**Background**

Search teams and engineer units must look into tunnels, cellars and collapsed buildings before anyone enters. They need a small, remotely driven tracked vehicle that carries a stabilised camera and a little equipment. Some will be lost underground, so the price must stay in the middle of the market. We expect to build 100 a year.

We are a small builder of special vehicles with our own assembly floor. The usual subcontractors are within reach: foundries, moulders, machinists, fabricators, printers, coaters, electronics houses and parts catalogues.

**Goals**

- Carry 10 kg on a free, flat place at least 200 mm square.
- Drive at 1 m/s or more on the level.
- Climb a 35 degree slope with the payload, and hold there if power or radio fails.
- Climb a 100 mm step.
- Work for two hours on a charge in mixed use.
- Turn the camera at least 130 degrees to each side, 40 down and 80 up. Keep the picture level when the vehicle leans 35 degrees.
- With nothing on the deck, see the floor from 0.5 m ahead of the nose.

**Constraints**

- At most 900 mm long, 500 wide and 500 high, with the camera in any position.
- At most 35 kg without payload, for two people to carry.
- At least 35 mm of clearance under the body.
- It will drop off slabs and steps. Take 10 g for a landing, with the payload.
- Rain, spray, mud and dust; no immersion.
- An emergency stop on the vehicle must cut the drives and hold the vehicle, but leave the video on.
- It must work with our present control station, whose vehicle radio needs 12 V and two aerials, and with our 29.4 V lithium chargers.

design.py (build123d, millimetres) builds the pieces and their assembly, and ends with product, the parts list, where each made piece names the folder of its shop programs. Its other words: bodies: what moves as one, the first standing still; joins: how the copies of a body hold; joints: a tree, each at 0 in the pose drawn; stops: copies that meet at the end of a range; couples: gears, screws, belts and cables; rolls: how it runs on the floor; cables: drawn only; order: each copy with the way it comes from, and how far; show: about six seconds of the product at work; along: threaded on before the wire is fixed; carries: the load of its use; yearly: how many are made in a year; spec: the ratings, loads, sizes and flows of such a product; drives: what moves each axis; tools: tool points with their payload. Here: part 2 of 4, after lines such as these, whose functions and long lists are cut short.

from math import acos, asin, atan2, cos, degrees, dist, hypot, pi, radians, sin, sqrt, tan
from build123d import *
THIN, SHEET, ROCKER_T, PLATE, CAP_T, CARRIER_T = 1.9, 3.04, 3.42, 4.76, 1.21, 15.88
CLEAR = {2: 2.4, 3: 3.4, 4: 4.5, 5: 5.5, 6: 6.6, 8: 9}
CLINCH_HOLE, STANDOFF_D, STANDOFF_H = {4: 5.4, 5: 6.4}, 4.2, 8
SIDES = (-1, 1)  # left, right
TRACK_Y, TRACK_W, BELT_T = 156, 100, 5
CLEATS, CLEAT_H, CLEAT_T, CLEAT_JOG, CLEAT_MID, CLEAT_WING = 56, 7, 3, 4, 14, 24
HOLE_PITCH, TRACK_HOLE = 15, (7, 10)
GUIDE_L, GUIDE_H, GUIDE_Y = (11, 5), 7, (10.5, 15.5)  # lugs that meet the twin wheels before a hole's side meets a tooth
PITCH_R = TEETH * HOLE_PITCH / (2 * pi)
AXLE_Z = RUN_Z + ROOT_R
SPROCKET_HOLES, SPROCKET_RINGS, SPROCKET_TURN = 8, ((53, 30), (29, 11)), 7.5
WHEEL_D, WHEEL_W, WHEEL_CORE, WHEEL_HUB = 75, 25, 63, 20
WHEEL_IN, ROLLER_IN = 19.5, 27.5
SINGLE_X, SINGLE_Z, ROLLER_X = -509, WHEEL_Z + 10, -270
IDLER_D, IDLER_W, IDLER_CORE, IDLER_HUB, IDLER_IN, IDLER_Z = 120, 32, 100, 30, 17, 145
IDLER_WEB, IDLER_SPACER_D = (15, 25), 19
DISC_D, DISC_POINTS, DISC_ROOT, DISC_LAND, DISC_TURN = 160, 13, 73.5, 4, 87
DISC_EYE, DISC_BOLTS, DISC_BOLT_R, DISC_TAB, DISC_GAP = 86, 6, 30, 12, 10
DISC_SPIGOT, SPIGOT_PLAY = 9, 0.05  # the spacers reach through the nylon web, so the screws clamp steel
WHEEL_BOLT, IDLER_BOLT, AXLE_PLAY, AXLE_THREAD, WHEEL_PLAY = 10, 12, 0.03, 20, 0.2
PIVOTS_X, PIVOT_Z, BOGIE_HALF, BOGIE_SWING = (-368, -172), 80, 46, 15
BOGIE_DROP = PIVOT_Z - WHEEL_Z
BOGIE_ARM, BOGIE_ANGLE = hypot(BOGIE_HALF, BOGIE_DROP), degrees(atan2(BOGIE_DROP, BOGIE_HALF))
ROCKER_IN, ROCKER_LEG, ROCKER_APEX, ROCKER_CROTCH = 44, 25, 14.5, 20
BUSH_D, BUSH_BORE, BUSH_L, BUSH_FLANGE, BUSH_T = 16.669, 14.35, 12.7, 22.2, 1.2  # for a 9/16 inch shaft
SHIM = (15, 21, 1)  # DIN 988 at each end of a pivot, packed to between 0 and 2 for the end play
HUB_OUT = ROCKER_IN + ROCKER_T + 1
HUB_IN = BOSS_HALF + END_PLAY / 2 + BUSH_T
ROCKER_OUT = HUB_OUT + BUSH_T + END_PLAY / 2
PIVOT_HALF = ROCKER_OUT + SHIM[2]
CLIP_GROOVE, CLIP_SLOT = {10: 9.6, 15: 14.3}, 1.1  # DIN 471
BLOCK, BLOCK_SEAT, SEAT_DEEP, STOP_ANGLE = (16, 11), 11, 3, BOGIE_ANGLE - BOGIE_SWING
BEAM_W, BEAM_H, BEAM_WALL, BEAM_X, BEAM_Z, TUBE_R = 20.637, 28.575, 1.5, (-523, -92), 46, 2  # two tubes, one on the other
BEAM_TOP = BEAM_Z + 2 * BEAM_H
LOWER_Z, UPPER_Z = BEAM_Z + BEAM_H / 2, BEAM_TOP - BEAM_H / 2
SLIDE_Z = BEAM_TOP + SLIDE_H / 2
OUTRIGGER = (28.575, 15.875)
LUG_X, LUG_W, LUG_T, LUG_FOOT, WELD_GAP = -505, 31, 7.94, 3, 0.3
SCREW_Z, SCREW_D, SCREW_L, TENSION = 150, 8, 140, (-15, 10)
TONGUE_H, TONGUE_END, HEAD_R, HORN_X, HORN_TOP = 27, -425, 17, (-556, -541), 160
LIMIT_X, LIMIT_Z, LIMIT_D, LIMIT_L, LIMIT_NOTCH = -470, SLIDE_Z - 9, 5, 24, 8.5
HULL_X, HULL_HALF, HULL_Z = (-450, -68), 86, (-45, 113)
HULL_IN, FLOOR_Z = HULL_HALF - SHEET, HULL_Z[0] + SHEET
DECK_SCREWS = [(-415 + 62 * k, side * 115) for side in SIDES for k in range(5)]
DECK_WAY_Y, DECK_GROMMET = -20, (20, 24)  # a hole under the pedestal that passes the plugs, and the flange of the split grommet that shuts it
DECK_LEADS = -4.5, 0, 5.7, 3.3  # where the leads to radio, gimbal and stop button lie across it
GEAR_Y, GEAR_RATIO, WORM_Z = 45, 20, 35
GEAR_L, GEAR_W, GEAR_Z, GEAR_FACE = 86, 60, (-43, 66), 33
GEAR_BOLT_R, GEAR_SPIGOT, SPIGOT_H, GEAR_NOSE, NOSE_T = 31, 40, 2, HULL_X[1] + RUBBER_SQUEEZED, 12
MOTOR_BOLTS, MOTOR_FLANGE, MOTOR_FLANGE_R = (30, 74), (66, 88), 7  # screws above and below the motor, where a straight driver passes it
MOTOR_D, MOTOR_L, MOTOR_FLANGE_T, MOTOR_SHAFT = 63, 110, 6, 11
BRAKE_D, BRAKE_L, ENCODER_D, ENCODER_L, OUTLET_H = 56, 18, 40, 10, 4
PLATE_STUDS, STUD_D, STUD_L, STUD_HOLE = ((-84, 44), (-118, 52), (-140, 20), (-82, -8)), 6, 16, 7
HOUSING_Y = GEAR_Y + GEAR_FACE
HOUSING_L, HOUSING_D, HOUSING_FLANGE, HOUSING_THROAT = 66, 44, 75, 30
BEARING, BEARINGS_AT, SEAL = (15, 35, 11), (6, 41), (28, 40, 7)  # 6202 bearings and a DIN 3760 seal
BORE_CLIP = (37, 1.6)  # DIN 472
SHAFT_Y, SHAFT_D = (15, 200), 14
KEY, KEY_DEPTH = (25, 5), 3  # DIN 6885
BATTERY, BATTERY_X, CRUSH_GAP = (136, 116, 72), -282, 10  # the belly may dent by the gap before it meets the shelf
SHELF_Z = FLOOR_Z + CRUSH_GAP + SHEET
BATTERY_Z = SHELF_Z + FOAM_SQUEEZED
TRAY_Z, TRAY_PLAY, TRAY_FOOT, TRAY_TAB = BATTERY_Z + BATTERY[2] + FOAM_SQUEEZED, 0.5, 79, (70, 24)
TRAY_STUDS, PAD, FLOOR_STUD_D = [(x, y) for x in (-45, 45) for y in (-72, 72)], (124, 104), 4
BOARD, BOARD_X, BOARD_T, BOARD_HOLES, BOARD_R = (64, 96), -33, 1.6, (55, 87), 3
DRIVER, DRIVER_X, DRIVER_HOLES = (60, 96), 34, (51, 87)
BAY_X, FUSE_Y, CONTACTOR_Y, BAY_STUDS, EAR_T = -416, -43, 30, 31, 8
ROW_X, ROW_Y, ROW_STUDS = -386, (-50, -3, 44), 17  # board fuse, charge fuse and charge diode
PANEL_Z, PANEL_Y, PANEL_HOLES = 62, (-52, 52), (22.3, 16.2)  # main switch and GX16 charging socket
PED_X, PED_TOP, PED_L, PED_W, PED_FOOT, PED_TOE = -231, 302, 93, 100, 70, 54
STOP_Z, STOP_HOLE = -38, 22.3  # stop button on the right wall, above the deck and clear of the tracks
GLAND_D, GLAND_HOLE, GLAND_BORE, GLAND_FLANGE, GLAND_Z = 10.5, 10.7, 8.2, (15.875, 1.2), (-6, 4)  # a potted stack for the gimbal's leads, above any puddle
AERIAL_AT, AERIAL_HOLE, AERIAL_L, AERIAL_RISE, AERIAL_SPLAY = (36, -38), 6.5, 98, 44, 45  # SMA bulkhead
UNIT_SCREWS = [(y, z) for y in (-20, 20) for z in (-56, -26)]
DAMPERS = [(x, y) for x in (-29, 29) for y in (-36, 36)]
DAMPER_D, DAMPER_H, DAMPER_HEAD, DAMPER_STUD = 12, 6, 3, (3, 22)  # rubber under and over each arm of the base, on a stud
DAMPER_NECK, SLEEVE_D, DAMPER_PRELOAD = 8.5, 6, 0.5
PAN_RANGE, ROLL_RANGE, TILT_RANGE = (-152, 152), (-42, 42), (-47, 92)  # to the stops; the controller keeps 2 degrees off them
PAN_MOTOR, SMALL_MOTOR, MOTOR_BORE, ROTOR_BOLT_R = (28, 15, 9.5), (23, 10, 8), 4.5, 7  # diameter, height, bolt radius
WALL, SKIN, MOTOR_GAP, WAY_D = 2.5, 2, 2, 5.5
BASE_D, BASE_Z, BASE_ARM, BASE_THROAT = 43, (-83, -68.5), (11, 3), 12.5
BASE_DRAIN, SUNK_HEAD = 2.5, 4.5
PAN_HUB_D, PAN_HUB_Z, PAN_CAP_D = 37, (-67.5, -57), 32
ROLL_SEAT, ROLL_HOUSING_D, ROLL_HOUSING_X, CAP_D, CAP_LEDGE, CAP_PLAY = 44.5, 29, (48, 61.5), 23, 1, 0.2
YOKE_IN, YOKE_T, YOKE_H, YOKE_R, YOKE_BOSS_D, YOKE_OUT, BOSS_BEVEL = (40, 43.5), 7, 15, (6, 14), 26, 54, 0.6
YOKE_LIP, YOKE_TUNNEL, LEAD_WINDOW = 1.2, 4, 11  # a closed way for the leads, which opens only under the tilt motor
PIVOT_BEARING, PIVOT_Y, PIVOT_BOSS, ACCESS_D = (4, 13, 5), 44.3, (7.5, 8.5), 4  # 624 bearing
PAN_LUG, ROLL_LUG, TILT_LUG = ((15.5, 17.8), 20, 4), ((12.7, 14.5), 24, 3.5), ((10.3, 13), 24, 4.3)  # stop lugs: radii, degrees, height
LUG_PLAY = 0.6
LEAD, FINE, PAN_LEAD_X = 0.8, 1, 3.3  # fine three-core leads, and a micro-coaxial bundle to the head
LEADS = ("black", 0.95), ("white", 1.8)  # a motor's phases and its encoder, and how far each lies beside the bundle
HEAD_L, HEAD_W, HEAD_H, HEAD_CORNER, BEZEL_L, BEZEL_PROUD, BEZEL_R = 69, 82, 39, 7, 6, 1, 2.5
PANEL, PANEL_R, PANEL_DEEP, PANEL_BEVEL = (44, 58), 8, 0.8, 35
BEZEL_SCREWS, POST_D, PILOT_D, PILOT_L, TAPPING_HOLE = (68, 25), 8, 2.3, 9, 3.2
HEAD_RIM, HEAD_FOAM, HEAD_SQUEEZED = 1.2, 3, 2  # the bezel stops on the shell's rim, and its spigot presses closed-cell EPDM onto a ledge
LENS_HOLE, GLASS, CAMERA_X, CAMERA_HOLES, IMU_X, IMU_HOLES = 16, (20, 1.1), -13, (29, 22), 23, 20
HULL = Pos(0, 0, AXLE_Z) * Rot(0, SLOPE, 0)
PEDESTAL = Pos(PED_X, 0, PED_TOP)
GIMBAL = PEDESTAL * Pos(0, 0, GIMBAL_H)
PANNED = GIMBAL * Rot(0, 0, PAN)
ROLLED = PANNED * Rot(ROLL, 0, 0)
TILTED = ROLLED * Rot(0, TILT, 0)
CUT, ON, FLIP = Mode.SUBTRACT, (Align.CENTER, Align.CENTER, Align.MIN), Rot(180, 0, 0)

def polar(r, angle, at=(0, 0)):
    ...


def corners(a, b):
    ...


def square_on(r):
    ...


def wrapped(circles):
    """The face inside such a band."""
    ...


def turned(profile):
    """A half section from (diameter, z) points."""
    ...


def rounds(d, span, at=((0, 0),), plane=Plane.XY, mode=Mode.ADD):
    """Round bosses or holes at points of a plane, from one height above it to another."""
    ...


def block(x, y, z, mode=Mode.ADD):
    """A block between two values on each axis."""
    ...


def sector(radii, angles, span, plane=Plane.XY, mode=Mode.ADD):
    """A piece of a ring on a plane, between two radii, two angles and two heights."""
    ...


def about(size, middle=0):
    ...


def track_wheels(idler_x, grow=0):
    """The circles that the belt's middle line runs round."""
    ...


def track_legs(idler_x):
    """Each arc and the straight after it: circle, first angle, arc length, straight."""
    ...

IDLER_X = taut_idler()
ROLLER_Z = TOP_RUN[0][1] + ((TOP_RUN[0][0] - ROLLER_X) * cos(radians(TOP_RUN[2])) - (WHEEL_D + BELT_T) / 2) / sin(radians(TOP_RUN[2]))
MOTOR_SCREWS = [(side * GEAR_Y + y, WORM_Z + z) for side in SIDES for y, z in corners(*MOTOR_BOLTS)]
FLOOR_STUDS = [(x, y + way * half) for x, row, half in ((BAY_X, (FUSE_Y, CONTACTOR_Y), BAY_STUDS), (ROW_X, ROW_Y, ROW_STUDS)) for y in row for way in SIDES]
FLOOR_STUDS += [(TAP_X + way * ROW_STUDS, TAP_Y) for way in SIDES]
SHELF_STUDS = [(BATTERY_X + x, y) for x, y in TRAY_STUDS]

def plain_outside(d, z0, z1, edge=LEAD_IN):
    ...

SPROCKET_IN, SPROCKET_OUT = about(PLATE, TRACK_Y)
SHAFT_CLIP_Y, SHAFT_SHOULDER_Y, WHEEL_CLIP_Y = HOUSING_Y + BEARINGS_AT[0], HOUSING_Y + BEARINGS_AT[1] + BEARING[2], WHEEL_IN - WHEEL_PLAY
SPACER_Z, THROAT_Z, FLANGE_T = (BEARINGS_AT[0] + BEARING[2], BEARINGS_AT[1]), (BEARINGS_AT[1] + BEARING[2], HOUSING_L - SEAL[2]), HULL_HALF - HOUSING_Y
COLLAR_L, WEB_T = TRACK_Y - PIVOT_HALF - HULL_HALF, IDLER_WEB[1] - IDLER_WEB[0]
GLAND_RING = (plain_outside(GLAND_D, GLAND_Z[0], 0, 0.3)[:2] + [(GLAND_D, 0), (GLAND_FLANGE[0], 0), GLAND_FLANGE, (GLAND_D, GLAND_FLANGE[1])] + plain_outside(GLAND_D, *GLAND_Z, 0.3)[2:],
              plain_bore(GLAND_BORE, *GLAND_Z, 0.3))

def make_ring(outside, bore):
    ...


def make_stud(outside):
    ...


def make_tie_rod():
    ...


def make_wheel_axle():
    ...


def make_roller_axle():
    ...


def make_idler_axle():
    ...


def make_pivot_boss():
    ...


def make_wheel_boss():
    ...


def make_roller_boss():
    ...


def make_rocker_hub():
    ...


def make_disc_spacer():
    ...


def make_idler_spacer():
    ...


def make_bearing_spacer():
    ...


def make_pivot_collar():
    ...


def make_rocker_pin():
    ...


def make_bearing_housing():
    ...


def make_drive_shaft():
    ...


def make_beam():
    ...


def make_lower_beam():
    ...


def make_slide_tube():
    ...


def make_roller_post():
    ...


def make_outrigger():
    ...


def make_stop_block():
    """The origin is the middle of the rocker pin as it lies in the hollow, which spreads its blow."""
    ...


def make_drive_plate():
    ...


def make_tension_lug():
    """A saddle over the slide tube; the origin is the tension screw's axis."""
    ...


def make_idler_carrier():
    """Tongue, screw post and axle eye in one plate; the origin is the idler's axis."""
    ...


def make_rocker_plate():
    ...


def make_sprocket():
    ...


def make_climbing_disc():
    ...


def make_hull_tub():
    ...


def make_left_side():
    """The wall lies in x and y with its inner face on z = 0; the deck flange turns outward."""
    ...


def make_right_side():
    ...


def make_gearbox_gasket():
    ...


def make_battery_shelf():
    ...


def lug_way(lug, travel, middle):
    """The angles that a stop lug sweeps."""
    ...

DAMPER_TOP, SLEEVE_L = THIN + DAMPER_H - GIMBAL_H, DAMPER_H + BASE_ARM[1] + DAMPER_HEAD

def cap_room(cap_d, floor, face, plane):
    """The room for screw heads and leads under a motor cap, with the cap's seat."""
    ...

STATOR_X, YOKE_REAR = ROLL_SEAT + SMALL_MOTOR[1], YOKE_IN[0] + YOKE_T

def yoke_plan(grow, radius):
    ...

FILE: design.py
def make_yoke():
    with BuildPart() as leadway:
        for deep, mode in ((YOKE_LIP + YOKE_TUNNEL, Mode.ADD), (YOKE_LIP, CUT)):
            extrude(yoke_plan(deep, YOKE_R[0] + deep), YOKE_TUNNEL / 2, both=True, mode=mode)
        split(bisect_by=Plane.XZ, keep=Keep.TOP)
        block((0, LEAD_WINDOW), (-YOKE_IN[1] - YOKE_LIP, -YOKE_IN[1]), about(YOKE_TUNNEL))
    with BuildPart() as yoke:
        extrude(yoke_plan(YOKE_T, YOKE_R[1]), YOKE_H / 2, both=True)
        fillet([e for face in yoke.faces().filter_by(Axis.Z) for e in face.edges() if e.center().X > 1], 2)
        rounds(YOKE_BOSS_D, about(2 * YOKE_OUT), plane=Plane.XZ)
        chamfer([yoke.edges().sort_by(Axis.Y)[end] for end in (0, -1)], BOSS_BEVEL)
        rounds(ROLL_HOUSING_D, (YOKE_IN[0], YOKE_REAR), plane=Plane.YZ)
        extrude(yoke_plan(0, YOKE_R[0]), ROLL_HOUSING_D, both=True, mode=CUT)
        block((-YOKE_BOSS_D, 0), about(2 * YOKE_IN[1]), about(2 * YOKE_BOSS_D), CUT)
        add(leadway.part, mode=CUT)
        # Roll motor's seat
        rounds(SMALL_MOTOR[0] + MOTOR_GAP, (ROLL_SEAT, YOKE_REAR), plane=Plane.YZ, mode=CUT)
        rounds(WAY_D, (YOKE_IN[0], YOKE_REAR), plane=Plane.YZ, mode=CUT)
        rounds(CLEAR[2], (YOKE_IN[0], YOKE_REAR), square_on(ROTOR_BOLT_R), Plane.YZ, CUT)
        rounds(ACCESS_D + 0.2, (YOKE_IN[0], ROLL_SEAT - WALL), square_on(ROTOR_BOLT_R), Plane.YZ, CUT)
        # Tilt motor on the left, bearing on the right
        cap_room(CAP_D, YOKE_IN[1] + WALL, YOKE_OUT, Plane.XZ)
        rounds(WAY_D, (0, YOKE_OUT), plane=Plane.XZ, mode=CUT)
        rounds(CLEAR[2], (0, YOKE_OUT), square_on(SMALL_MOTOR[2]), Plane.XZ, CUT)
        cap_room(CAP_D, PIVOT_Y + PIVOT_BEARING[2], YOKE_OUT, Plane.ZX)
        rounds(PIVOT_BEARING[1] + 0.3, (PIVOT_Y, YOKE_OUT), plane=Plane.ZX, mode=CUT)  # the bearing lines up on its pivot while the epoxy sets
        rounds(PIVOT_BEARING[1] - 2.5, (0, YOKE_OUT), plane=Plane.ZX, mode=CUT)
        # Lug that stops the roll, and the recess that stops the tilt
        sector(ROLL_LUG[0], about(ROLL_LUG[1], -90), (YOKE_REAR, YOKE_REAR + ROLL_LUG[2]), Plane.YZ)
        sector((TILT_LUG[0][0] - LUG_PLAY, YOKE_BOSS_D / 2 + 1), lug_way(TILT_LUG, TILT_RANGE, -90), (YOKE_IN[1], HEAD_W / 2 + TILT_LUG[2] + LUG_PLAY), Plane.ZX, CUT)
    return yoke.part


def head_section(grow, x):
    """The camera head's outline across the lens axis, grown or shrunk all round."""
    with BuildSketch(Plane.YZ.offset(x)) as section:
        RectangleRounded(HEAD_W + 2 * grow, HEAD_H + 2 * grow, HEAD_CORNER + grow)
    return section.sketch


SHELL_HALF, TILT_SEAT, PIVOT_PAD = HEAD_L / 2 - BEZEL_L, YOKE_IN[1] - SMALL_MOTOR[1], PIVOT_Y - 1
LEDGE_X = SKIN + HEAD_SQUEEZED - SHELL_HALF


def make_camera_shell():
    with BuildPart() as shell:
        extrude(head_section(0, -SHELL_HALF), 2 * SHELL_HALF)
        extrude(head_section(-SKIN, SHELL_HALF), BEZEL_L)
        extrude(head_section(-HEAD_RIM, -SHELL_HALF), SHELL_HALF + LEDGE_X, mode=CUT)
        extrude(head_section(-SKIN, LEDGE_X + SKIN), SHELL_HALF - LEDGE_X - 2 * SKIN, mode=CUT)
        extrude(head_section(-2 * SKIN, LEDGE_X), HEAD_L / 2 - SKIN - LEDGE_X, mode=CUT)
        with BuildSketch(Plane.XY.offset(HEAD_H / 2)):
            RectangleRounded(*PANEL, PANEL_R)
        extrude(amount=-PANEL_DEEP, taper=PANEL_BEVEL, mode=CUT)
        # Posts for the bezel, with blind holes, and for the inertial sensor
        rounds(POST_D + 3, (LEDGE_X, LEDGE_X + PILOT_L + 1.5), corners(*BEZEL_SCREWS), Plane.YZ)
        rounds(PILOT_D, (LEDGE_X, LEDGE_X + PILOT_L), corners(*BEZEL_SCREWS), Plane.YZ, CUT)
        rounds(POST_D - 1, (IMU_X, HEAD_L / 2), [(way * IMU_HOLES / 2, 0) for way in SIDES], Plane.YZ)
        rounds(PILOT_D, (IMU_X, HEAD_L / 2 - SKIN), [(way * IMU_HOLES / 2, 0) for way in SIDES], Plane.YZ, CUT)
        # Well for the tilt motor, and the pivot opposite with holes for the driver
        rounds(SMALL_MOTOR[0] + MOTOR_GAP + 2 * SKIN, (TILT_SEAT - WALL, HEAD_W / 2), plane=Plane.XZ)
        rounds(SMALL_MOTOR[0] + MOTOR_GAP, (TILT_SEAT, HEAD_W / 2), plane=Plane.XZ, mode=CUT)
        rounds(WAY_D, (0, HEAD_W), plane=Plane.XZ, mode=CUT)
        rounds(CLEAR[2], (0, HEAD_W), square_on(ROTOR_BOLT_R), Plane.XZ, CUT)
        rounds(PIVOT_BOSS[0], (PIVOT_PAD - PIVOT_BOSS[1], PIVOT_PAD), plane=Plane.ZX)
        rounds(4, (0, HEAD_W), plane=Plane.ZX, mode=CUT)
        rounds(ACCESS_D, (0, HEAD_W), square_on(ROTOR_BOLT_R), Plane.ZX, CUT)
        sector(TILT_LUG[0], about(TILT_LUG[1], -90 - sum(TILT_RANGE) / 2), (HEAD_W / 2, HEAD_W / 2 + TILT_LUG[2]), Plane.ZX)  # tilt stop
    return shell.part


def make_front_bezel():
    face, back = -HEAD_L / 2, SKIN - SHELL_HALF
    with BuildPart() as bezel:
        extrude(head_section(BEZEL_PROUD, face), BEZEL_L)
        fillet(bezel.faces().sort_by(Axis.X)[0].edges(), BEZEL_R)
        extrude(head_section(-HEAD_RIM - CAP_PLAY, -SHELL_HALF), SKIN)
        extrude(head_section(-2 * SKIN, face + WALL), BEZEL_L, mode=CUT)
        rounds(POST_D, (face + 1, back), corners(*BEZEL_SCREWS), Plane.YZ)
        rounds(TAPPING_HOLE, (face, back), corners(*BEZEL_SCREWS), Plane.YZ, CUT)
        rounds(POST_D - 2, (face, face + SKIN), corners(*BEZEL_SCREWS), Plane.YZ, CUT)
        rounds(POST_D - 1, (face + 1, CAMERA_X), corners(*CAMERA_HOLES), Plane.YZ)
        rounds(PILOT_D, (CAMERA_X - PILOT_L, CAMERA_X), corners(*CAMERA_HOLES), Plane.YZ, CUT)
        rounds(LENS_HOLE, (face, back), plane=Plane.YZ, mode=CUT)
        rounds(GLASS[0] + 0.6, (face, face + GLASS[1]), plane=Plane.YZ, mode=CUT)
    return bezel.part


def make_head_gasket():
    """Its corners close round the bezel's four screws."""
    with BuildPart() as gasket:
        with BuildSketch() as outline:
            RectangleRounded(HEAD_W - 2 * HEAD_RIM, HEAD_H - 2 * HEAD_RIM, HEAD_CORNER - HEAD_RIM)
            Rectangle(HEAD_W - 4 * SKIN, HEAD_H - 4 * SKIN, mode=CUT)
            with Locations(*corners(*BEZEL_SCREWS)):
                Circle(POST_D / 2 + 0.5)
            fillet([v for v in outline.face().inner_wires()[0].vertices() if abs(v.Y) != BEZEL_SCREWS[1] / 2], 1)
            with Locations(*corners(*BEZEL_SCREWS)):
                Circle(TAPPING_HOLE / 2, mode=CUT)
        extrude(amount=HEAD_FOAM)
    return gasket.part


def make_rear_bezel():
    with BuildPart() as bezel:
        extrude(head_section(BEZEL_PROUD, SHELL_HALF), BEZEL_L)
        fillet(bezel.faces().sort_by(Axis.X)[-1].edges(), BEZEL_R)
        extrude(head_section(0.1 - SKIN, SHELL_HALF), BEZEL_L, mode=CUT)
    return bezel.part


def make_cap(d):
    with BuildPart() as cap:
        with BuildSketch():
            Circle((d - CAP_PLAY) / 2)
        extrude(amount=CAP_T)
    return cap.part


def make_motor_cap():
    return make_cap(CAP_D)


def make_pan_cap():
    return make_cap(PAN_CAP_D)


# ---------------------------------------------------------------- Bought: fasteners, bearings and seals

CAP_HEAD = {2: (3.8, 2, 1.5), 3: (5.5, 3, 2.5), 5: (8.5, 5, 4), 6: (10, 6, 5)}  # ISO 4762: diameter, height, key
BUTTON_HEAD = {3: (5.7, 1.65, 2), 4: (7.6, 2.2, 2.5), 5: (9.5, 2.75, 3)}  # ISO 7380
NUT = {3: (5.5, 2.4, 4), 4: (7, 3.2, 5), 5: (8, 4.7, 6.2), 6: (10, 5.2, 7), 8: (13, 6.8, 0), 10: (16, 8.4, 11.4), 12: (18, 10.8, 14.4), 14: (21, 12.8, 17)}  # across flats, height, with insert
WASHER = {10: (10.5, 20, 2), 12: (13, 24, 2.5), 14: (15, 28, 2.5)}  # ISO 7089
LARGE_WASHER = {3.5: (3.7, 11, 0.8), 5: (5.3, 15, 1), 10: (10.5, 30, 2.5)}  # ISO 7093


def make_washer(bore, outside, thickness, z=0):
    with BuildPart() as washer:
        with BuildSketch(Plane.XY.offset(z)):
            Circle(outside / 2)
            Circle(bore / 2, mode=CUT)
        extrude(amount=thickness)
    return washer.part


def make_screw(d, length, button=False):
    head, height, key = (BUTTON_HEAD if button else CAP_HEAD)[d]
    crown = [(head, 0.15 * height), (0.85 * head, 0.55 * height), (0.55 * head, height)] if button else [(head, 0.9 * height), (0.9 * head, height)]
    with BuildPart() as screw:
        add(make_stud([(0.8 * d, -length), (d, 0.1 * d - length), (d, 0), (head, 0), *crown]))
        with BuildSketch(Plane.XY.offset(height)):
            RegularPolygon(key / 2, 6, major_radius=False)
        extrude(amount=-0.55 * height, mode=CUT)
    return screw.part


def make_sunk_screw():
    """ISO 10642 M2 x 5; the head's face is z = 0."""
    return make_stud([(1.6, -5), (2, -4.8), (2, -1.24), (SUNK_HEAD - 0.02, 0)])


def make_clinch_stud(d, length):
    """Its flush head is z = 0."""
    return make_stud([(d, 0), (d, length - 0.1 * d), (0.8 * d, length)])


def make_tapping_screw(length):
    with BuildPart() as screw:
        add(make_stud([(0.6, -length), (2.9, 2.3 - length), (2.9, 0), (5.6, 0), (5.6, 1.3), (3.7, 2.3)]))
        for size in ((3, 0.7), (0.7, 3)):
            block(about(size[0]), about(size[1]), (1, 2.3), CUT)
    return screw.part


def make_shoulder_screw():
    """4 x 6 with M3; the shoulder's end is z = 0."""
    with BuildPart() as screw:
        add(make_stud([(2.4, -7), (3, -6.7), (3, -1.5), (2.2, -1.5), (2.2, 0), (3.76, 0), (4, 0.12), (4, 5), (3.76, 5), (3.76, 6), (7, 6), (7, 8.72), (6.44, 9)]))
        with BuildSketch(Plane.XY.offset(9)):
            RegularPolygon(1, 6, major_radius=False)
        extrude(amount=-1.5, mode=CUT)
    return screw.part


def make_hexagon(bore, flats, height):
    with BuildPart() as nut:
        with BuildSketch():
            RegularPolygon(flats / 2, 6, major_radius=False)
        extrude(amount=height)
        add(make_ring([(flats, 0), (1.2 * flats, 0.15 * height), (1.2 * flats, 0.85 * height), (flats, height)], [(bore, 0), (bore, height)]), mode=Mode.INTERSECT)
    return nut.part


def make_nut(d):
    flats, height, insert = NUT[d]
    with BuildPart() as nut:
        add(make_hexagon(d, flats, height))
        if insert:
            add(make_ring([(0.94 * flats, height), (0.94 * flats, insert - 0.1 * d), (0.8 * flats, insert)], [(d, height), (d, insert)]))
    return nut.part


def make_clinch_nut(d):
    body = {4: 7.9, 5: 8.7}[d]
    return make_ring([(CLINCH_HOLE[d], -0.9), (CLINCH_HOLE[d], 0), (body, 0), (body, 2)], [(d, -0.9), (d, 2)])


def make_circlip(bore, outside, thickness):
    with BuildPart() as clip:
        add(make_washer(bore, outside, thickness))
        block(about(bore / 5), (0, outside), (0, thickness), CUT)
    return clip.part


def make_shaft_circlip(d):
    lug, back, hole, wide, gap = {10: (3.3, 1.8, 1.5, 3, 2.4), 15: (3.6, 2.2, 1.7, 3.4, 3.3)}[d]
    inner, across = CLIP_GROOVE[d] / 2, (gap + wide) / 2
    down = sqrt((inner + lug - hole) ** 2 - across ** 2)
    with BuildPart() as ring:
        with BuildSketch() as flat:
            with Locations((0, 0.2 * back)):
                Circle(inner + 0.8 * back)
            with Locations((-across, -0.6 * inner), (across, -0.6 * inner)):
                Rectangle(wide, inner + lug, align=(Align.CENTER, Align.MAX))
            Circle(inner + lug, mode=Mode.INTERSECT)
            Circle(inner, mode=CUT)
            Rectangle(gap, inner + 2 * lug, align=(Align.CENTER, Align.MAX), mode=CUT)
            fillet(flat.vertices(), 0.15 * back)
            with Locations((-across, -down), (across, -down)):
                Circle(hole / 2, mode=CUT)
        extrude(amount=1)
    return ring.part


def make_spring_pin(d, length, taper):
    """One end is z = 0, and the pin runs down -z."""
    wall = d / 5
    with BuildPart() as pin:
        with Locations((0, 0, -length / 2)):
            Cylinder(d / 2, length)
            chamfer(pin.edges().filter_by(GeomType.CIRCLE), taper, wall / 2)
            Cylinder(d / 2 - wall, length, mode=CUT)
        block(about(0.12 * d), (-d, 0), (-length, 0), CUT)
    return pin.part


def make_key(length, width):
    with BuildPart() as key:
        with BuildSketch():
            SlotOverall(length, width)
        extrude(amount=width)
        chamfer(key.edges().filter_by(Plane.XY), 0.3)
    return key.part


def make_bush():
    return make_ring([(BUSH_D, BUSH_T - BUSH_L), (BUSH_D, 0), (BUSH_FLANGE, 0), (BUSH_FLANGE, BUSH_T)], [(BUSH_BORE, BUSH_T - BUSH_L), (BUSH_BORE, BUSH_T)])


def make_bearing_rings(bore, outside, width):
    split_d = bore + 0.32 * (outside - bore)
    shield = outside - 0.25 * (outside - bore)
    return (make_washer(bore, split_d, width),
            make_ring([(outside, 0), (outside, width)], [(shield, 0), (shield, 0.3), (split_d + 0.1, 0.3), (split_d + 0.1, width - 0.3), (shield, width - 0.3), (shield, width)]))


def make_shaft_seal():
    d, outside, width = SEAL
    return make_stud([(d + 2, 0), (outside, 0), (outside, width), (outside - 3, width), (outside - 3, 2), (d + 5, 2), (d + 5, width - 1), (d, width - 1)]) - Cylinder(d / 2, 3 * width)


def make_grommet(panel, hole, flange, height):
    """Blind; the panel's outer face is z = 0."""
    with BuildPart() as grommet:
        rounds(flange, (0, height))
        rounds(flange, (-panel - height, -panel))
        fillet(grommet.edges().filter_by(GeomType.CIRCLE), 0.4 * height)
        rounds(hole, (-panel, 0))
    return grommet.part


def make_deck_grommet():
    """It opens along one side and closes round each lead; the slit isn't drawn"""
    with BuildPart() as grommet:
        add(make_grommet(SHEET, *DECK_GROMMET, 2))
        for d, y in zip((TRUNK, TRUNK, THIN_WIRE, THIN_WIRE), DECK_LEADS):
            rounds(d, about(4 * SHEET), [(0, y)], mode=CUT)
    return grommet.part


def make_potting():
    """Poured round the gimbal's seven leads, up to the gland's rim."""
    with BuildPart() as potting:
        add(make_stud(GLAND_RING[1]))
        rounds(FINE, GLAND_Z, mode=CUT)
        rounds(LEAD, GLAND_Z, [(0, way * y) for _, y in LEADS for way in SIDES] + [(PAN_LEAD_X, y) for y in about(FINE)], mode=CUT)
    return potting.part


def make_plug(hole, wall, bore=0):
    """A tenth over its hole's size; the flange lies on z = 0."""
    with BuildPart() as plug:
        add(make_stud([(hole - 0.4, -wall), (1.1 * hole, 0.5 - wall), (1.1 * hole, 0), (hole + 1.5, 0), (hole + 1.5, 0.8)]))
        if bore:
            rounds(bore, (-wall, 0.8), mode=CUT)
    return plug.part


# ---------------------------------------------------------------- Bought: track and wheels

def track_station(s):
    """The place s along the belt's middle line: x along the belt, z outward."""
    s %= 2 * CLEATS * HOLE_PITCH
    for (*centre, r), first, arc, (a, b, normal) in track_legs(IDLER_X):
        if s <= arc:
            normal = first + degrees(s / r)
            at = polar(r, normal, centre)
            break
        s -= arc
        if s <= dist(a, b):
            at = polar(s, normal + 90, a)
            break
        s -= dist(a, b)
    return Pos(at[0], 0, at[1]) * Rot(0, 90 - normal, 0)


def make_track():
    first_hole = radians(SPROCKET_TURN + 90) * PITCH_R
    with BuildPart() as cleat:
        edge = [(CLEAT_JOG / 2, -TRACK_W / 2), (CLEAT_JOG / 2, -CLEAT_WING), (-CLEAT_JOG / 2, -CLEAT_MID)]
        edge += [(x, -y) for x, y in edge[::-1]]
        with BuildSketch(Plane.XY.offset(BELT_T / 5)):
            Polygon(*[(x + CLEAT_T / 2, y) for x, y in edge], *[(x - CLEAT_T / 2, y) for x, y in edge[::-1]], align=None)
        extrude(amount=CLEAT_H + BELT_T / 2 - BELT_T / 5)
        chamfer(cleat.faces().sort_by(Axis.Z)[-1].edges().filter_by(Axis.X), CLEAT_T)
    with BuildPart() as guide:
        with BuildSketch(Plane.XZ):
            Polygon((-GUIDE_L[0] / 2, 0), *[(x, -BELT_T / 2 - GUIDE_H) for x in about(GUIDE_L[1])], (GUIDE_L[0] / 2, 0), align=None)
        extrude(amount=GUIDE_Y[1] - GUIDE_Y[0], dir=(0, 1, 0))
    with BuildPart() as track:
        extrude(Plane.XZ * wrapped(track_wheels(IDLER_X, BELT_T / 2)), TRACK_W / 2, both=True)
        extrude(Plane.XZ * wrapped(track_wheels(IDLER_X, -BELT_T / 2)), TRACK_W / 2, both=True, mode=CUT)
        with Locations(*[track_station(first_hole + k * HOLE_PITCH) for k in range(2 * CLEATS)]):
            Box(*TRACK_HOLE, 2 * BELT_T, mode=CUT)
        with Locations(*[track_station(first_hole + (2 * k + 0.5) * HOLE_PITCH - CLEAT_JOG / 2) for k in range(CLEATS)]):
            add(cleat.part)
        with Locations(*[track_station(first_hole + (2 * k + 0.5) * HOLE_PITCH) * Pos(0, y) for k in range(CLEATS) for y in (-GUIDE_Y[1], GUIDE_Y[0])]):
            add(guide.part)
    return track.part


def make_tyre(d, core, width, hub, shoulder):
    with BuildPart() as tyre:
        add(make_washer(core, d, width, (hub - width) / 2))
        fillet(tyre.edges().filter_by(GeomType.CIRCLE).group_by(SortBy.RADIUS)[-1], shoulder)
    return tyre.part


def make_wheel_core(core, width, hub, race, web, bolts=0):
    """Rim, dished web and hub; z = 0 is the inner face of the bearings."""
    low, high = about(width, hub / 2)
    with BuildPart() as wheel:
        revolve(turned([(race, low), (race + 9, low), (race + 13, web[0]), (core - 12, web[0]), (core - 6, low), (core, low),
                        (core, high), (core - 6, high), (core - 12, web[1]), (race + 13, web[1]), (race + 9, high), (race, high)]), Axis.Z)
        if bolts:
            rounds(DISC_SPIGOT, web, [polar(DISC_BOLT_R, k * 360 / bolts) for k in range(bolts)], mode=CUT)
    return wheel.part


def make_wheel_bearings(bore, race, width, hub):
    """Two sealed bearings with their spacer, as one piece"""
    d, ring = race - 0.1, bore + 6
    return make_ring([(ring, 0), (ring, 0.5), (d, 0.5), (d, width), (ring, width), (ring, hub - width), (d, hub - width), (d, hub - 0.5), (ring, hub - 0.5), (ring, hub)],
                     [(bore, 0), (bore, hub)])


# ---------------------------------------------------------------- Bought: drives

WORM_X, WHEEL_HUB_D, WORM_D = (HULL_X[1] + 8, 36), 25, 20


def make_gearbox_housing():
    """Die-cast worm gearbox; the origin is the middle of its hollow shaft, which lies along y."""
    top = GEAR_Z[1]
    with BuildPart() as box:
        block(about(GEAR_L), about(GEAR_W), GEAR_Z)
        fillet(box.edges().filter_by(Axis.Z), 3)
        rounds(HOUSING_FLANGE + 1, about(2 * GEAR_FACE), plane=Plane.XZ)
        rounds(52, (GEAR_NOSE, 0), [(0, WORM_Z)], Plane.YZ)
        with BuildSketch(Plane.YZ.offset(GEAR_NOSE)):
            with Locations((0, WORM_Z)):
                RectangleRounded(*MOTOR_FLANGE, MOTOR_FLANGE_R)
        extrude(amount=NOSE_T)
        # Sunken top and sides with ribs and four mounting pads
        block(about(GEAR_L - 8), about(GEAR_W - 8), (top - 2.5, top), CUT)
        for x, y in corners(GEAR_L - 20, GEAR_W - 13):
            block(about(17, x), about(11, y), (top - 3, top))
        for y in (-14, -5, 5, 14):
            block(about(GEAR_L - 32), about(2.4, y), (top - 3, top - 0.5))
        for x in about(GEAR_L - 32):
            block(about(2.4, x), about(GEAR_W - 8), (top - 3, top - 0.5))
        rounds(6.5, (top - 10, top), corners(GEAR_L - 20, GEAR_W - 13), mode=CUT)
        for way in SIDES:
            block(about(GEAR_L - 10), (way * (GEAR_W / 2 - 2), way * GEAR_W), (42, top - 6), CUT)
            rounds(GEAR_SPIGOT, (way * (GEAR_FACE - SPIGOT_H - 0.5), way * GEAR_FACE), plane=Plane.XZ, mode=CUT)
            rounds(6, (way * (GEAR_FACE - 15), way * GEAR_FACE), square_on(GEAR_BOLT_R), Plane.XZ, CUT)
        # Oil room and journals
        rounds(66, about(30), plane=Plane.XZ, mode=CUT)
        rounds(WHEEL_HUB_D + 0.06, about(2 * GEAR_FACE), plane=Plane.XZ, mode=CUT)
        rounds(WORM_D + 0.06, (HULL_X[1], WORM_X[1] + 0.1), [(0, WORM_Z)], Plane.YZ, CUT)
        rounds(30, about(50), [(0, WORM_Z)], Plane.YZ, CUT)
        rounds(GEAR_SPIGOT, (GEAR_NOSE, HULL_X[1] + 4), [(0, WORM_Z)], Plane.YZ, CUT)
        rounds(5, (GEAR_NOSE, GEAR_NOSE + NOSE_T), [(y, WORM_Z + z) for y, z in corners(*MOTOR_BOLTS)], Plane.YZ, CUT)
    return box.part


def make_worm_wheel():
    with BuildPart() as wheel:
        rounds(WHEEL_HUB_D, about(GEAR_W))
        rounds(40, about(29.8))
        rounds(53, about(16))
        rounds(SHAFT_D, about(GEAR_W), mode=CUT)
        block(about(KEY[1]), (0, SHAFT_D / 2 + 2.3), about(GEAR_W), CUT)
    return wheel.part


def make_worm():
    """Along z, with its hollow end toward the motor."""
    with BuildPart() as worm:
        add(make_stud([(WORM_D, WORM_X[0] - 4), (WORM_D, -24.9), (26, -24.9), (26, -21), (16, -21), (16, 21), (26, 21), (26, 24.9), (WORM_D, 24.9), (WORM_D, WORM_X[1])]))
        rounds(MOTOR_SHAFT, (HULL_X[1], HULL_X[1] + 28), mode=CUT)
        block(about(4), (0, MOTOR_SHAFT / 2 + 1.8), (HULL_X[1], HULL_X[1] + 28), CUT)
    return worm.part


def make_motor_case():
    """The flange's face is z = 0, and the shaft points along +z."""
    with BuildPart() as case:
        with BuildSketch():
            RectangleRounded(*MOTOR_FLANGE, MOTOR_FLANGE_R)
            with Locations(*corners(*MOTOR_BOLTS)):
                Circle(CLEAR[5] / 2, mode=CUT)
        extrude(amount=-MOTOR_FLANGE_T)
        rounds(MOTOR_D, (-MOTOR_L, 0))
        rounds(GEAR_SPIGOT - 0.04, (0, SHEET + 3.5))
        rounds(4, (0, MOTOR_D / 2 + OUTLET_H), [(10 - MOTOR_L, y) for y in (-6, 6)], Plane.ZX)
        rounds(46, (14 - MOTOR_L, -10), mode=CUT)
        rounds(12.06, (-MOTOR_L, 10), mode=CUT)
    return case.part


def make_motor_rotor():
    with BuildPart() as rotor:
        add(make_stud([(12, 1 - MOTOR_L), (12, 14.1 - MOTOR_L), (24, 14.1 - MOTOR_L), (24, 30 - MOTOR_L), (44, 30 - MOTOR_L), (44, -16), (18, -16), (18, -10.1),
                       (12, -10.1), (12, 6), (MOTOR_SHAFT - 0.02, 6), (MOTOR_SHAFT - 0.02, 29)]))
        with BuildSketch(Plane.ZX.offset(MOTOR_SHAFT / 2 - 2.5)):
            with Locations((18, 0)):
                SlotOverall(16, 4)
        extrude(amount=4)
    return rotor.part


def make_brake():
    with BuildPart() as brake:
        rounds(BRAKE_D, (-MOTOR_L - BRAKE_L, -MOTOR_L))
        chamfer(brake.edges().sort_by(Axis.Z)[0], 1)
        rounds(5, (0, BRAKE_D / 2 + OUTLET_H), [(-MOTOR_L - BRAKE_L / 2, 0)], Plane.ZX)
    return brake.part


def make_encoder():
    middle = -MOTOR_L - BRAKE_L - ENCODER_L / 2
    with BuildPart() as encoder:
        rounds(ENCODER_D, about(ENCODER_L, middle))
        block(about(12), (0, ENCODER_D / 2 + OUTLET_H), about(8, middle))
    return encoder.part


def make_gimbal_stator(d, height, bolt_r):
    with BuildPart() as stator:
        add(make_ring([(d, 0), (d, 3.4), (d - 5, 3.4), (d - 5, height - 3.5)], [(6.06, 0), (6.06, height - 3.5)]))
        rounds(2, (0, 3.3), square_on(bolt_r), mode=CUT)
    return stator.part


def make_gimbal_rotor(d, height, bolt_r):
    with BuildPart() as rotor:
        add(make_ring([(6, 0.5), (6, height - 3.4), (d - 4.4, height - 3.4), (d - 4.4, 3.8), (d, 3.8), (d, height)], [(MOTOR_BORE, 0.5), (MOTOR_BORE, height)]))
        rounds(2, (height - 3.3, height), square_on(ROTOR_BOLT_R), mode=CUT)
    return rotor.part


# ---------------------------------------------------------------- Bought: electrics

BATTERY_POLES = {"plus": -26, "thermistor": -16, "minus": -6, "charge minus": -2.5}
SOCKET_X, SOCKET_Z, SOCKET_FLOOR, PLUG_H, PLUG_GRIP = -BATTERY[0] / 2 - 12.5, (10, 26), 16, 18, 0.04
FUSE_H, FUSE_POLE, CONTACTOR_H, CONTACTOR_POLE, COIL_AT = 26, 20, 54, 11, (22, 36)
SWITCH_DEEP, DRIVER_POLES, DRIVER_POLE_AT = 49, (-30, -18, -6, 6, 18, 30), (22, 14)
ROW_H, ROW_POLE, SOCKET_L, SOCKET_POLE = 20, 8, 11.5, 3.5
POWER, MOTOR_LEAD, WIRE, THIN_WIRE = 4.5, 3.5, 2, 1.8  # single cores of 6, 4, 1 and 0.5 mm2; the last two end in JST VH plugs (0.5 to 1.25 mm2, 1.7 to 3 across)
TRUNK, SIGNAL, SENSE = 4, 3, 2  # multicores of 0.08 to 0.25 mm2 a core, for JST XH plugs


def plug_nose(grip, mode):
    block(about(9 + grip, SOCKET_X), about(32, BATTERY_POLES["thermistor"]), (SOCKET_FLOOR, SOCKET_Z[1]), mode)


def make_battery():
    """Its socket faces up, in front of the tray."""
    with BuildPart() as pack:
        Box(*BATTERY, align=ON)
        fillet(pack.edges(), 4)
        block((SOCKET_X - 7, 0), about(38, BATTERY_POLES["thermistor"]), SOCKET_Z)
        plug_nose(0, CUT)
    return pack.part


def make_battery_plug():
    with BuildPart() as plug:
        block(about(12, SOCKET_X), about(36, BATTERY_POLES["thermistor"]), (SOCKET_Z[1], SOCKET_Z[1] + PLUG_H))
        fillet(plug.edges().filter_by(Axis.Z), 2)
        plug_nose(PLUG_GRIP, Mode.ADD)
        for y, d in zip(BATTERY_POLES.values(), (POWER, WIRE, POWER, WIRE)):
            rounds(d + 0.1, (SOCKET_FLOOR, SOCKET_Z[1] + PLUG_H), [(SOCKET_X, y)], mode=CUT)
    return plug.part


def ears(width, half):
    """The foot of a unit that sits on two studs."""
    block(about(width), about(2 * half + 10), (0, EAR_T))
    rounds(CLEAR[4], (0, EAR_T), [(0, way * half) for way in SIDES], mode=CUT)


def make_fuse_holder():
    with BuildPart() as holder:
        ears(24, BAY_STUDS)
        block(about(16), about(28), (EAR_T, 22))
        rounds(5, (EAR_T, FUSE_H), [(0, way * FUSE_POLE) for way in SIDES])
    return holder.part


def make_row_unit(width, height):
    """A blade fuse holder or a diode module."""
    with BuildPart() as unit:
        ears(14, ROW_STUDS)
        block(about(width), about(11), (EAR_T, height))
        rounds(4, (EAR_T, ROW_H), [(0, way * ROW_POLE) for way in SIDES])
    return unit.part


def make_contactor():
    with BuildPart() as contactor:
        ears(22, BAY_STUDS)
        rounds(40, (0, CONTACTOR_H - 8))
        rounds(6, (0, CONTACTOR_H), [(0, way * CONTACTOR_POLE) for way in SIDES])
        block((0, COIL_AT[0]), about(10), about(8, COIL_AT[1]))
    return contactor.part


def make_operator(*head):
    """The part of a 22 mm panel switch that passes the panel, whose front is z = 0."""
    return make_stud([(22, -16), (22, 0), (29.5, 0), (29.5, 8), (26, 11), *head])


def make_stop_button():
    return make_operator((18, 11), (18, 20), (40, 22), (40, 33), (34, 37), (20, 39))


def make_main_switch():
    with BuildPart() as switch:
        add(make_operator((24, 11), (24, 16)))
        block(about(8), about(30), (16, 28))
        fillet(switch.edges().filter_by(Axis.X).group_by(Axis.Z)[-1], 4)
    return switch.part


def make_contact_block(width):
    with BuildPart() as contacts:
        block(about(width), about(40), (4 - SWITCH_DEEP, -11))
        rounds(22, (-16, -11), mode=CUT)
        rounds(5, (-SWITCH_DEEP, -16), [(way * (width / 2 - 8), 0) for way in SIDES])
    return contacts.part


def make_charge_socket():
    with BuildPart() as socket:
        add(make_stud([(16, -7.5), (16, -2.5), (19, -2.5), (19, 0), (16, 0), (16, SOCKET_L)]))
        rounds(2, (-12, -7), [(way * SOCKET_POLE, 0) for way in SIDES])
        rounds(2.5, (2, SOCKET_L), [(way * SOCKET_POLE, 0) for way in SIDES], mode=CUT)
    return socket.part


def make_socket_cap():
    """It seats on the socket's rim, which is z = 0."""
    with BuildPart() as cap:
        add(make_stud(plain_outside(19, -5.5, 2.5)))
        rounds(16, (-5.5, 0), mode=CUT)
    return cap.part


def make_motor_driver():
    with BuildPart() as driver:
        block(about(DRIVER[0]), about(DRIVER[1]), (0, BOARD_T))
        rounds(3.2, (0, BOARD_T), corners(*DRIVER_HOLES), mode=CUT)
        block((-18, 12), about(60), (BOARD_T, 6))
        for k in range(8):
            block((-18, 12), about(2, 8 * k - 28), (6, 20))
        block(about(12, DRIVER_POLE_AT[0]), about(72), (BOARD_T, DRIVER_POLE_AT[1]))
        rounds(12, (BOARD_T, 20), [(-3, way * 39) for way in SIDES])
        block((-28, -22), about(23), (BOARD_T, 9))
    return driver.part


RADIO_T, CONTROLLER_T, UNIT_Z = 16, 12, sum(z for _, z in UNIT_SCREWS) / len(UNIT_SCREWS)


def make_radio():
    """Against the pedestal's front wall, which is x = 0."""
    with BuildPart() as radio:
        block((0, RADIO_T), about(56), about(42, UNIT_Z))
        fillet(radio.edges().filter_by(Axis.X), 3)
        rounds(3, (0, 7), UNIT_SCREWS, Plane.YZ, CUT)
    return radio.part

def make_gimbal_controller():
    """A board on four posts against the pedestal's rear wall, which is x = 0."""
    with BuildPart() as controller:
        block((-7.6, -6), about(50), about(50, UNIT_Z))
        rounds(5.5, (-6, 0), UNIT_SCREWS, Plane.YZ)
        rounds(3, (-6, 0), UNIT_SCREWS, Plane.YZ, CUT)
        for z in about(28, UNIT_Z):
            block((-CONTROLLER_T, -7), about(46), about(6, z))
        block((-9, -7), about(10), about(10, UNIT_Z))
    return controller.part


def make_aerial_socket():
    """The wall's outer face is z = 0."""
    return make_stud([(8, -THIN - 11), (8, -THIN - 2), (9.5, -THIN - 2), (9.5, -THIN), (6.35, -THIN), (6.35, 9)])


def make_aerial():
    elbow = 20
    with BuildPart() as aerial:
        add(make_stud([(10, 3), (10, 12), (9, 13), (9, elbow + 2), (6, elbow + 4.5)]))
        with Locations(Pos(0, 0, elbow) * Rot(0, 90 - AERIAL_SPLAY, 0)):
            add(make_stud([(8.6, 0), (8.6, 14), (7.6, AERIAL_L - 2), (4.5, AERIAL_L)]))
        rounds(6.35, (3, 9), mode=CUT)
    return aerial.part


def make_damper():
    """A grommet with a waisted foot, at its free height; the base's arm sits in its neck."""
    neck, top = DAMPER_H + BASE_ARM[1], SLEEVE_L + DAMPER_PRELOAD
    foot = [(DAMPER_D, 0), (DAMPER_D, 1.5), (DAMPER_D - 1.5, DAMPER_H / 2), (DAMPER_D, DAMPER_H - 1.5), (DAMPER_D, DAMPER_H)]
    return make_ring(foot + [(DAMPER_NECK, DAMPER_H), (DAMPER_NECK, neck), (DAMPER_D, neck), (DAMPER_D - 1, top)], [(SLEEVE_D, 0), (SLEEVE_D, top)])


def make_camera_module():
    with BuildPart() as camera:
        block((CAMERA_X, CAMERA_X + BOARD_T), about(37), about(30))
        rounds(TAPPING_HOLE, about(6, CAMERA_X), corners(*CAMERA_HOLES), Plane.YZ, CUT)
        block((CAMERA_X - 6, CAMERA_X), about(15), about(15))
        rounds(14, (WALL + 0.5 - HEAD_L / 2, CAMERA_X), plane=Plane.YZ)
        block((CAMERA_X, CAMERA_X + 5), about(14), about(5))
    return camera.part


def make_inertial_sensor():
    with BuildPart() as sensor:
        block((IMU_X - BOARD_T, IMU_X), about(28), about(18))
        rounds(TAPPING_HOLE, about(6, IMU_X), [(way * IMU_HOLES / 2, 0) for way in SIDES], Plane.YZ, CUT)
        block((IMU_X - 5, IMU_X), about(10), about(12))
    return sensor.part


# ---------------------------------------------------------------- Places

def facing(at, way, up=(0, 0, 1)):
    """A place with z along way and y along up."""
    return Plane(at, Vector(up).cross(Vector(way)), way).location


def upright(x, y, z, thickness=0):
    """A plate standing along the robot, centred on y."""
    return Plane.XZ.location * Pos(x, z, -y - thickness / 2)


def across(side, x, y, z):
    """z points out of the robot on that side."""
    return facing((x, side * y, z), (0, side, 0))


def beside(side, way, x, z):
    """In the middle of a track, with z pointing outboard (way 1) or inboard (way -1)."""
    return facing((x, side * TRACK_Y, z), (0, side * way, 0))


def up(z):
    return Pos(0, 0, z)


WAYS = (1, -1)
ROCKERS = [(side, way, x) for side in SIDES for x in PIVOTS_X for way in WAYS]
ROCKER_AT = [beside(side, way, x, PIVOT_Z) for side, way, x in ROCKERS]
PIN_AT = [place * Pos(end * BOGIE_HALF, -BOGIE_DROP) for place in ROCKER_AT for end in SIDES]
BLOCK_AT = [place * Rot(0, 0, -end * STOP_ANGLE) * Pos(end * BOGIE_ARM, 0, BEAM_W / 2) for place in ROCKER_AT for end in SIDES]
STUB_AT = [beside(side, way, x, z) * up(inner) for side in SIDES for x, z, inner in ((SINGLE_X, SINGLE_Z, WHEEL_IN), (ROLLER_X, ROLLER_Z, ROLLER_IN)) for way in WAYS]
WHEEL_AT = [place * up(WHEEL_IN) for place in PIN_AT] + STUB_AT
IDLER_AT = [beside(side, way, IDLER_X, IDLER_Z) * Rot(0, 0, DISC_TURN) for side in SIDES for way in WAYS]
DISC_AT = [place * up(IDLER_IN + IDLER_WEB[1]) for place in IDLER_AT[::2]]
DISC_BOLT_AT = [place * Pos(*polar(DISC_BOLT_R, k * 360 / DISC_BOLTS)) for place in DISC_AT for k in range(DISC_BOLTS)]
SPIN = Pos(0, 0, AXLE_Z) * Rot(0, -SPROCKET_TURN, 0)
SHAFT_AT = [SPIN * across(side, 0, 0, 0) for side in SIDES]
HOUSING_AT = [HULL * across(side, 0, HOUSING_Y, 0) for side in SIDES]
STUD_AT = [HULL * across(side, x, HULL_IN, z) for side in SIDES for x, z in PLATE_STUDS]
WORM_AT = [HULL * facing((0, side * GEAR_Y, WORM_Z), (1, 0, 0)) for side in SIDES]
MOTOR_AT = [place * up(HULL_X[1] - SHEET) for place in WORM_AT]
TENSION_AT = [facing((0, side * TRACK_Y, SCREW_Z), (1, 0, 0)) for side in SIDES]
PANEL_AT = [HULL * facing((HULL_X[0], y, PANEL_Z), (-1, 0, 0)) for y in PANEL_Y]
PACK, TRAY = (HULL * Pos(BATTERY_X, 0, z) for z in (BATTERY_Z, TRAY_Z))
ROW_AT = [HULL * Pos(ROW_X, y, FLOOR_Z) for y in ROW_Y]
STOP_AT = PEDESTAL * across(1, 0, PED_W / 2, STOP_Z)
AERIAL_SEATS = [PEDESTAL * across(side, AERIAL_AT[0], PED_W / 2, AERIAL_AT[1]) for side in SIDES]
DAMPER_AT = [PEDESTAL * Pos(x, y, THIN) for x, y in DAMPERS]
PAN_AT = GIMBAL * up(BASE_Z[0] + WALL)
ROLL_AT, TILT_AT = facing((STATOR_X, 0, 0), (-1, 0, 0)), facing((0, -YOKE_IN[1], 0), (0, 1, 0))
STATOR_AT = [PAN_AT, PANNED * ROLL_AT, ROLLED * TILT_AT]
ROTOR_AT = [PANNED * up(BASE_Z[0] + WALL), ROLLED * ROLL_AT, TILTED * TILT_AT]
PIVOT_AT, AFT = facing((0, PIVOT_Y, 0), (0, 1, 0)), facing((0, 0, 0), (1, 0, 0))
GIMBAL_MOTORS = PAN_MOTOR, SMALL_MOTOR, SMALL_MOTOR

if __name__ == "__main__":
    def each(piece, places):
        return [place * piece for place in places]

    def both(piece, place):
        return [place(side) * piece for side in SIDES]

    drive_inner, drive_outer = make_bearing_rings(*BEARING)
    pivot_inner, pivot_outer = make_bearing_rings(*PIVOT_BEARING)
    drive_bearings = [place * up(z) for place in HOUSING_AT for z in BEARINGS_AT]
    rod_ends = [place * up(PIVOT_HALF) for place in ROCKER_AT[::2]]

    assembly = Compound(children=[
        HULL * make_hull_tub(),  # Hull tub-1
        HULL * upright(0, -HULL_IN, 0) * make_left_side(),  # Left side-1
        HULL * upright(0, HULL_IN, 0) * make_right_side(),  # Right side-1
        *each(make_clinch_nut(5), [HULL * Pos(x, y, HULL_Z[1] - SHEET) * FLIP for x, y in DECK_SCREWS]),  # Deck nut
        *each(make_clinch_stud(STUD_D, STUD_L), STUD_AT),  # Plate stud
        *each(make_clinch_stud(FLOOR_STUD_D, 18), [HULL * Pos(x, y, HULL_Z[0]) for x, y in FLOOR_STUDS]),  # Floor stud
        *each(make_clinch_stud(FLOOR_STUD_D, 25), [HULL * Pos(x, y, HULL_Z[0]) for x, y in SHELF_STUDS]),  # Shelf stud
        *each(make_tie_rod(), [upright(x, 0, PIVOT_Z) for x in PIVOTS_X]),  # Tie rod
        *each(make_pivot_collar(), [across(side, x, HULL_HALF, PIVOT_Z) for side in SIDES for x in PIVOTS_X]),  # Pivot collar
        *each(make_washer(*SHIM), [place * up(ROCKER_OUT) for place in ROCKER_AT]),  # Pivot shim
        *each(make_washer(*LARGE_WASHER[10]), rod_ends),  # Pivot washer
        *each(make_nut(10), [place * up(LARGE_WASHER[10][2]) for place in rod_ends]),  # Pivot nut

        *both(make_beam(), lambda side: Pos(BEAM_X[0], side * TRACK_Y, UPPER_Z)),  # Beam
        *both(make_lower_beam(), lambda side: Pos(BEAM_X[0], side * TRACK_Y, LOWER_Z)),  # Lower beam
        *both(make_slide_tube(), lambda side: Pos(BEAM_X[0], side * TRACK_Y, SLIDE_Z)),  # Slide tube
        *both(make_roller_post(), lambda side: Pos(ROLLER_X, side * TRACK_Y, BEAM_TOP) * Rot(0, -90, 0)),  # Roller post
        *both(make_outrigger(), lambda side: Pos(BEAM_X[1] - OUTRIGGER[0] / 2, side * (HULL_HALF + PLATE), BEAM_TOP + OUTRIGGER[1] / 2) * Rot(0, 0, side * 90)),  # Outrigger
        *both(make_drive_plate(), lambda side: HULL * upright(0, side * (HULL_HALF + PLATE / 2), 0, PLATE)),  # Drive plate
        *each(make_tension_lug(), [place * up(LUG_X) for place in TENSION_AT]),  # Tension lug
        *each(make_pivot_boss(), ROCKER_AT[::2]),  # Pivot boss
        *both(make_wheel_boss(), lambda side: beside(side, 1, SINGLE_X, SINGLE_Z)),  # Wheel boss
        *both(make_roller_boss(), lambda side: beside(side, 1, ROLLER_X, ROLLER_Z)),  # Roller boss
        *each(make_stop_block(), BLOCK_AT),  # Stop block
        *each(make_nut(STUD_D), [place * up(SHEET + PLATE) for place in STUD_AT]),  # Plate nut

        *each(make_rocker_plate(), [place * up(ROCKER_IN) for place in ROCKER_AT]),  # Rocker plate
        *each(make_rocker_hub(), ROCKER_AT),  # Rocker hub
        *each(make_rocker_pin(), PIN_AT),  # Rocker pin
        *each(make_bush(), [place * end for place in ROCKER_AT for end in (up(HUB_OUT), up(HUB_IN) * FLIP)]),  # Rocker bush
        *each(make_shaft_circlip(10), [place * up(WHEEL_CLIP_Y - 1) for place in PIN_AT]),  # Wheel circlip
        *each(make_tyre(WHEEL_D, WHEEL_CORE, WHEEL_W, WHEEL_HUB, 5), WHEEL_AT),  # Wheel tyre
        *each(make_wheel_core(WHEEL_CORE, WHEEL_W, WHEEL_HUB, 26, (2, 18)), WHEEL_AT),  # Wheel core
        *each(make_wheel_bearings(WHEEL_BOLT, 26, 8, WHEEL_HUB), WHEEL_AT),  # Wheel bearings
        *both(make_wheel_axle(), lambda side: beside(side, 1, SINGLE_X, SINGLE_Z)),  # Wheel axle
        *both(make_roller_axle(), lambda side: beside(side, 1, ROLLER_X, ROLLER_Z)),  # Roller axle
        *each(make_washer(*WASHER[10]), [place * up(WHEEL_HUB) for place in STUB_AT]),  # Axle washer
        *each(make_nut(10), [place * up(WHEEL_HUB + WASHER[10][2]) for place in STUB_AT]),  # Axle nut

        *both(make_idler_carrier(), lambda side: upright(IDLER_X, side * TRACK_Y, IDLER_Z, CARRIER_T)),  # Idler carrier
        *each(make_stud(plain_outside(SCREW_D, -SCREW_L, 0, 0.6)), [place * up(HORN_X[0] + SCREW_L) for place in TENSION_AT]),  # Tension rod
        *each(make_nut(SCREW_D), [place * up(LUG_X - NUT[SCREW_D][1]) for place in TENSION_AT]),  # Tension nut
        *each(make_nut(SCREW_D), [place * up(LUG_X + LUG_T) for place in TENSION_AT]),  # Lock nut
        *both(make_spring_pin(LIMIT_D, LIMIT_L, 1), lambda side: beside(side, 1, LIMIT_X, LIMIT_Z) * up(LIMIT_L / 2)),  # Limit pin
        *each(make_idler_axle(), IDLER_AT[::2]),  # Idler axle
        *each(make_idler_spacer(), IDLER_AT),  # Idler spacer
        *each(make_tyre(IDLER_D, IDLER_CORE, IDLER_W, IDLER_HUB, 2.5), [place * up(IDLER_IN) for place in IDLER_AT]),  # Idler tyre
        *each(make_wheel_core(IDLER_CORE, IDLER_W, IDLER_HUB, 32, IDLER_WEB, DISC_BOLTS), [place * up(IDLER_IN) for place in IDLER_AT[::2]]),  # Outer idler core
        *each(make_wheel_core(IDLER_CORE, IDLER_W, IDLER_HUB, 32, IDLER_WEB), [place * up(IDLER_IN) for place in IDLER_AT[1::2]]),  # Inner idler core
        *each(make_wheel_bearings(IDLER_BOLT, 32, 10, IDLER_HUB), [place * up(IDLER_IN) for place in IDLER_AT]),  # Idler bearings
        *each(make_washer(*WASHER[12]), [place * up(IDLER_IN + IDLER_HUB) for place in IDLER_AT]),  # Idler washer
        *each(make_nut(12), [place * up(IDLER_IN + IDLER_HUB + WASHER[12][2]) for place in IDLER_AT]),  # Idler nut
        *each(make_climbing_disc(), [place * up(DISC_GAP) for place in DISC_AT]),  # Climbing disc
        *each(make_disc_spacer(), DISC_BOLT_AT),  # Disc spacer
        *each(make_screw(5, 35), [place * up(DISC_GAP + SHEET) for place in DISC_BOLT_AT]),  # Disc screw
        *each(make_washer(*LARGE_WASHER[5]), [place * up(-WEB_T) * FLIP for place in DISC_BOLT_AT]),  # Disc washer
        *each(make_nut(5), [place * up(-WEB_T - LARGE_WASHER[5][2]) * FLIP for place in DISC_BOLT_AT]),  # Disc nut
        *both(make_track(), lambda side: Pos(0, side * TRACK_Y, 0)),  # Track

        *both(make_gearbox_housing(), lambda side: HULL * Pos(0, side * GEAR_Y, 0)),  # Gearbox housing
        *each(make_gearbox_gasket(), [place * up(HULL_X[1]) for place in WORM_AT]),  # Gearbox gasket
        *each(make_worm_wheel(), [place * up(GEAR_Y) for place in SHAFT_AT]),  # Worm wheel
        *each(make_worm(), WORM_AT),  # Worm
        *each(make_motor_case(), MOTOR_AT),  # Drive motor
        *each(make_motor_rotor(), MOTOR_AT),  # Drive rotor
        *each(make_brake(), MOTOR_AT),  # Motor brake
        *each(make_encoder(), MOTOR_AT),  # Encoder
        *each(make_screw(5, 20), [HULL * facing((HULL_X[1] - SHEET - MOTOR_FLANGE_T, y, z), (-1, 0, 0)) for y, z in MOTOR_SCREWS]),  # Motor screw
        *each(make_bearing_housing(), HOUSING_AT),  # Bearing housing
        *each(drive_inner, drive_bearings),  # Drive bearing inner
        *each(drive_outer, drive_bearings),  # Drive bearing outer
        *each(make_bearing_spacer(), HOUSING_AT),  # Bearing spacer
        *each(make_circlip(30.2, BORE_CLIP[0], 1.5), [place * up(BEARINGS_AT[0]) * FLIP for place in HOUSING_AT]),  # Housing circlip
        *each(make_shaft_seal(), [place * up(HOUSING_L) * FLIP for place in HOUSING_AT]),  # Shaft seal
        *each(make_drive_shaft(), SHAFT_AT),  # Drive shaft
        *each(make_shaft_circlip(15), [place * up(SHAFT_CLIP_Y - 1) for place in SHAFT_AT]),  # Shaft circlip
        *each(make_key(*KEY), [place * Pos(0, SHAFT_D / 2 - KEY_DEPTH, GEAR_Y) * Plane.ZX.location for place in SHAFT_AT]),  # Shaft key
        *each(make_screw(6, 25), [place * Pos(x, y, FLANGE_T + PLATE) for place in HOUSING_AT for x, y in square_on(GEAR_BOLT_R)]),  # Housing screw
        *both(make_sprocket(), lambda side: SPIN * upright(0, side * TRACK_Y, 0, PLATE)),  # Sprocket
        *each(make_washer(*WASHER[14]), [place * up(SPROCKET_OUT) for place in SHAFT_AT]),  # Sprocket washer
        *each(make_nut(14), [place * up(SPROCKET_OUT + WASHER[14][2]) for place in SHAFT_AT]),  # Sprocket nut

        *each(make_washer(4.3, 8, CRUSH_GAP), [HULL * Pos(x, y, FLOOR_Z) for x, y in SHELF_STUDS]),  # Shelf spacer
        HULL * Pos(BATTERY_X, 0, SHELF_Z - SHEET) * make_battery_shelf(),  # Battery shelf-1
        PACK * make_battery(),  # Battery-1
        PACK * make_battery_plug(),  # Battery plug-1
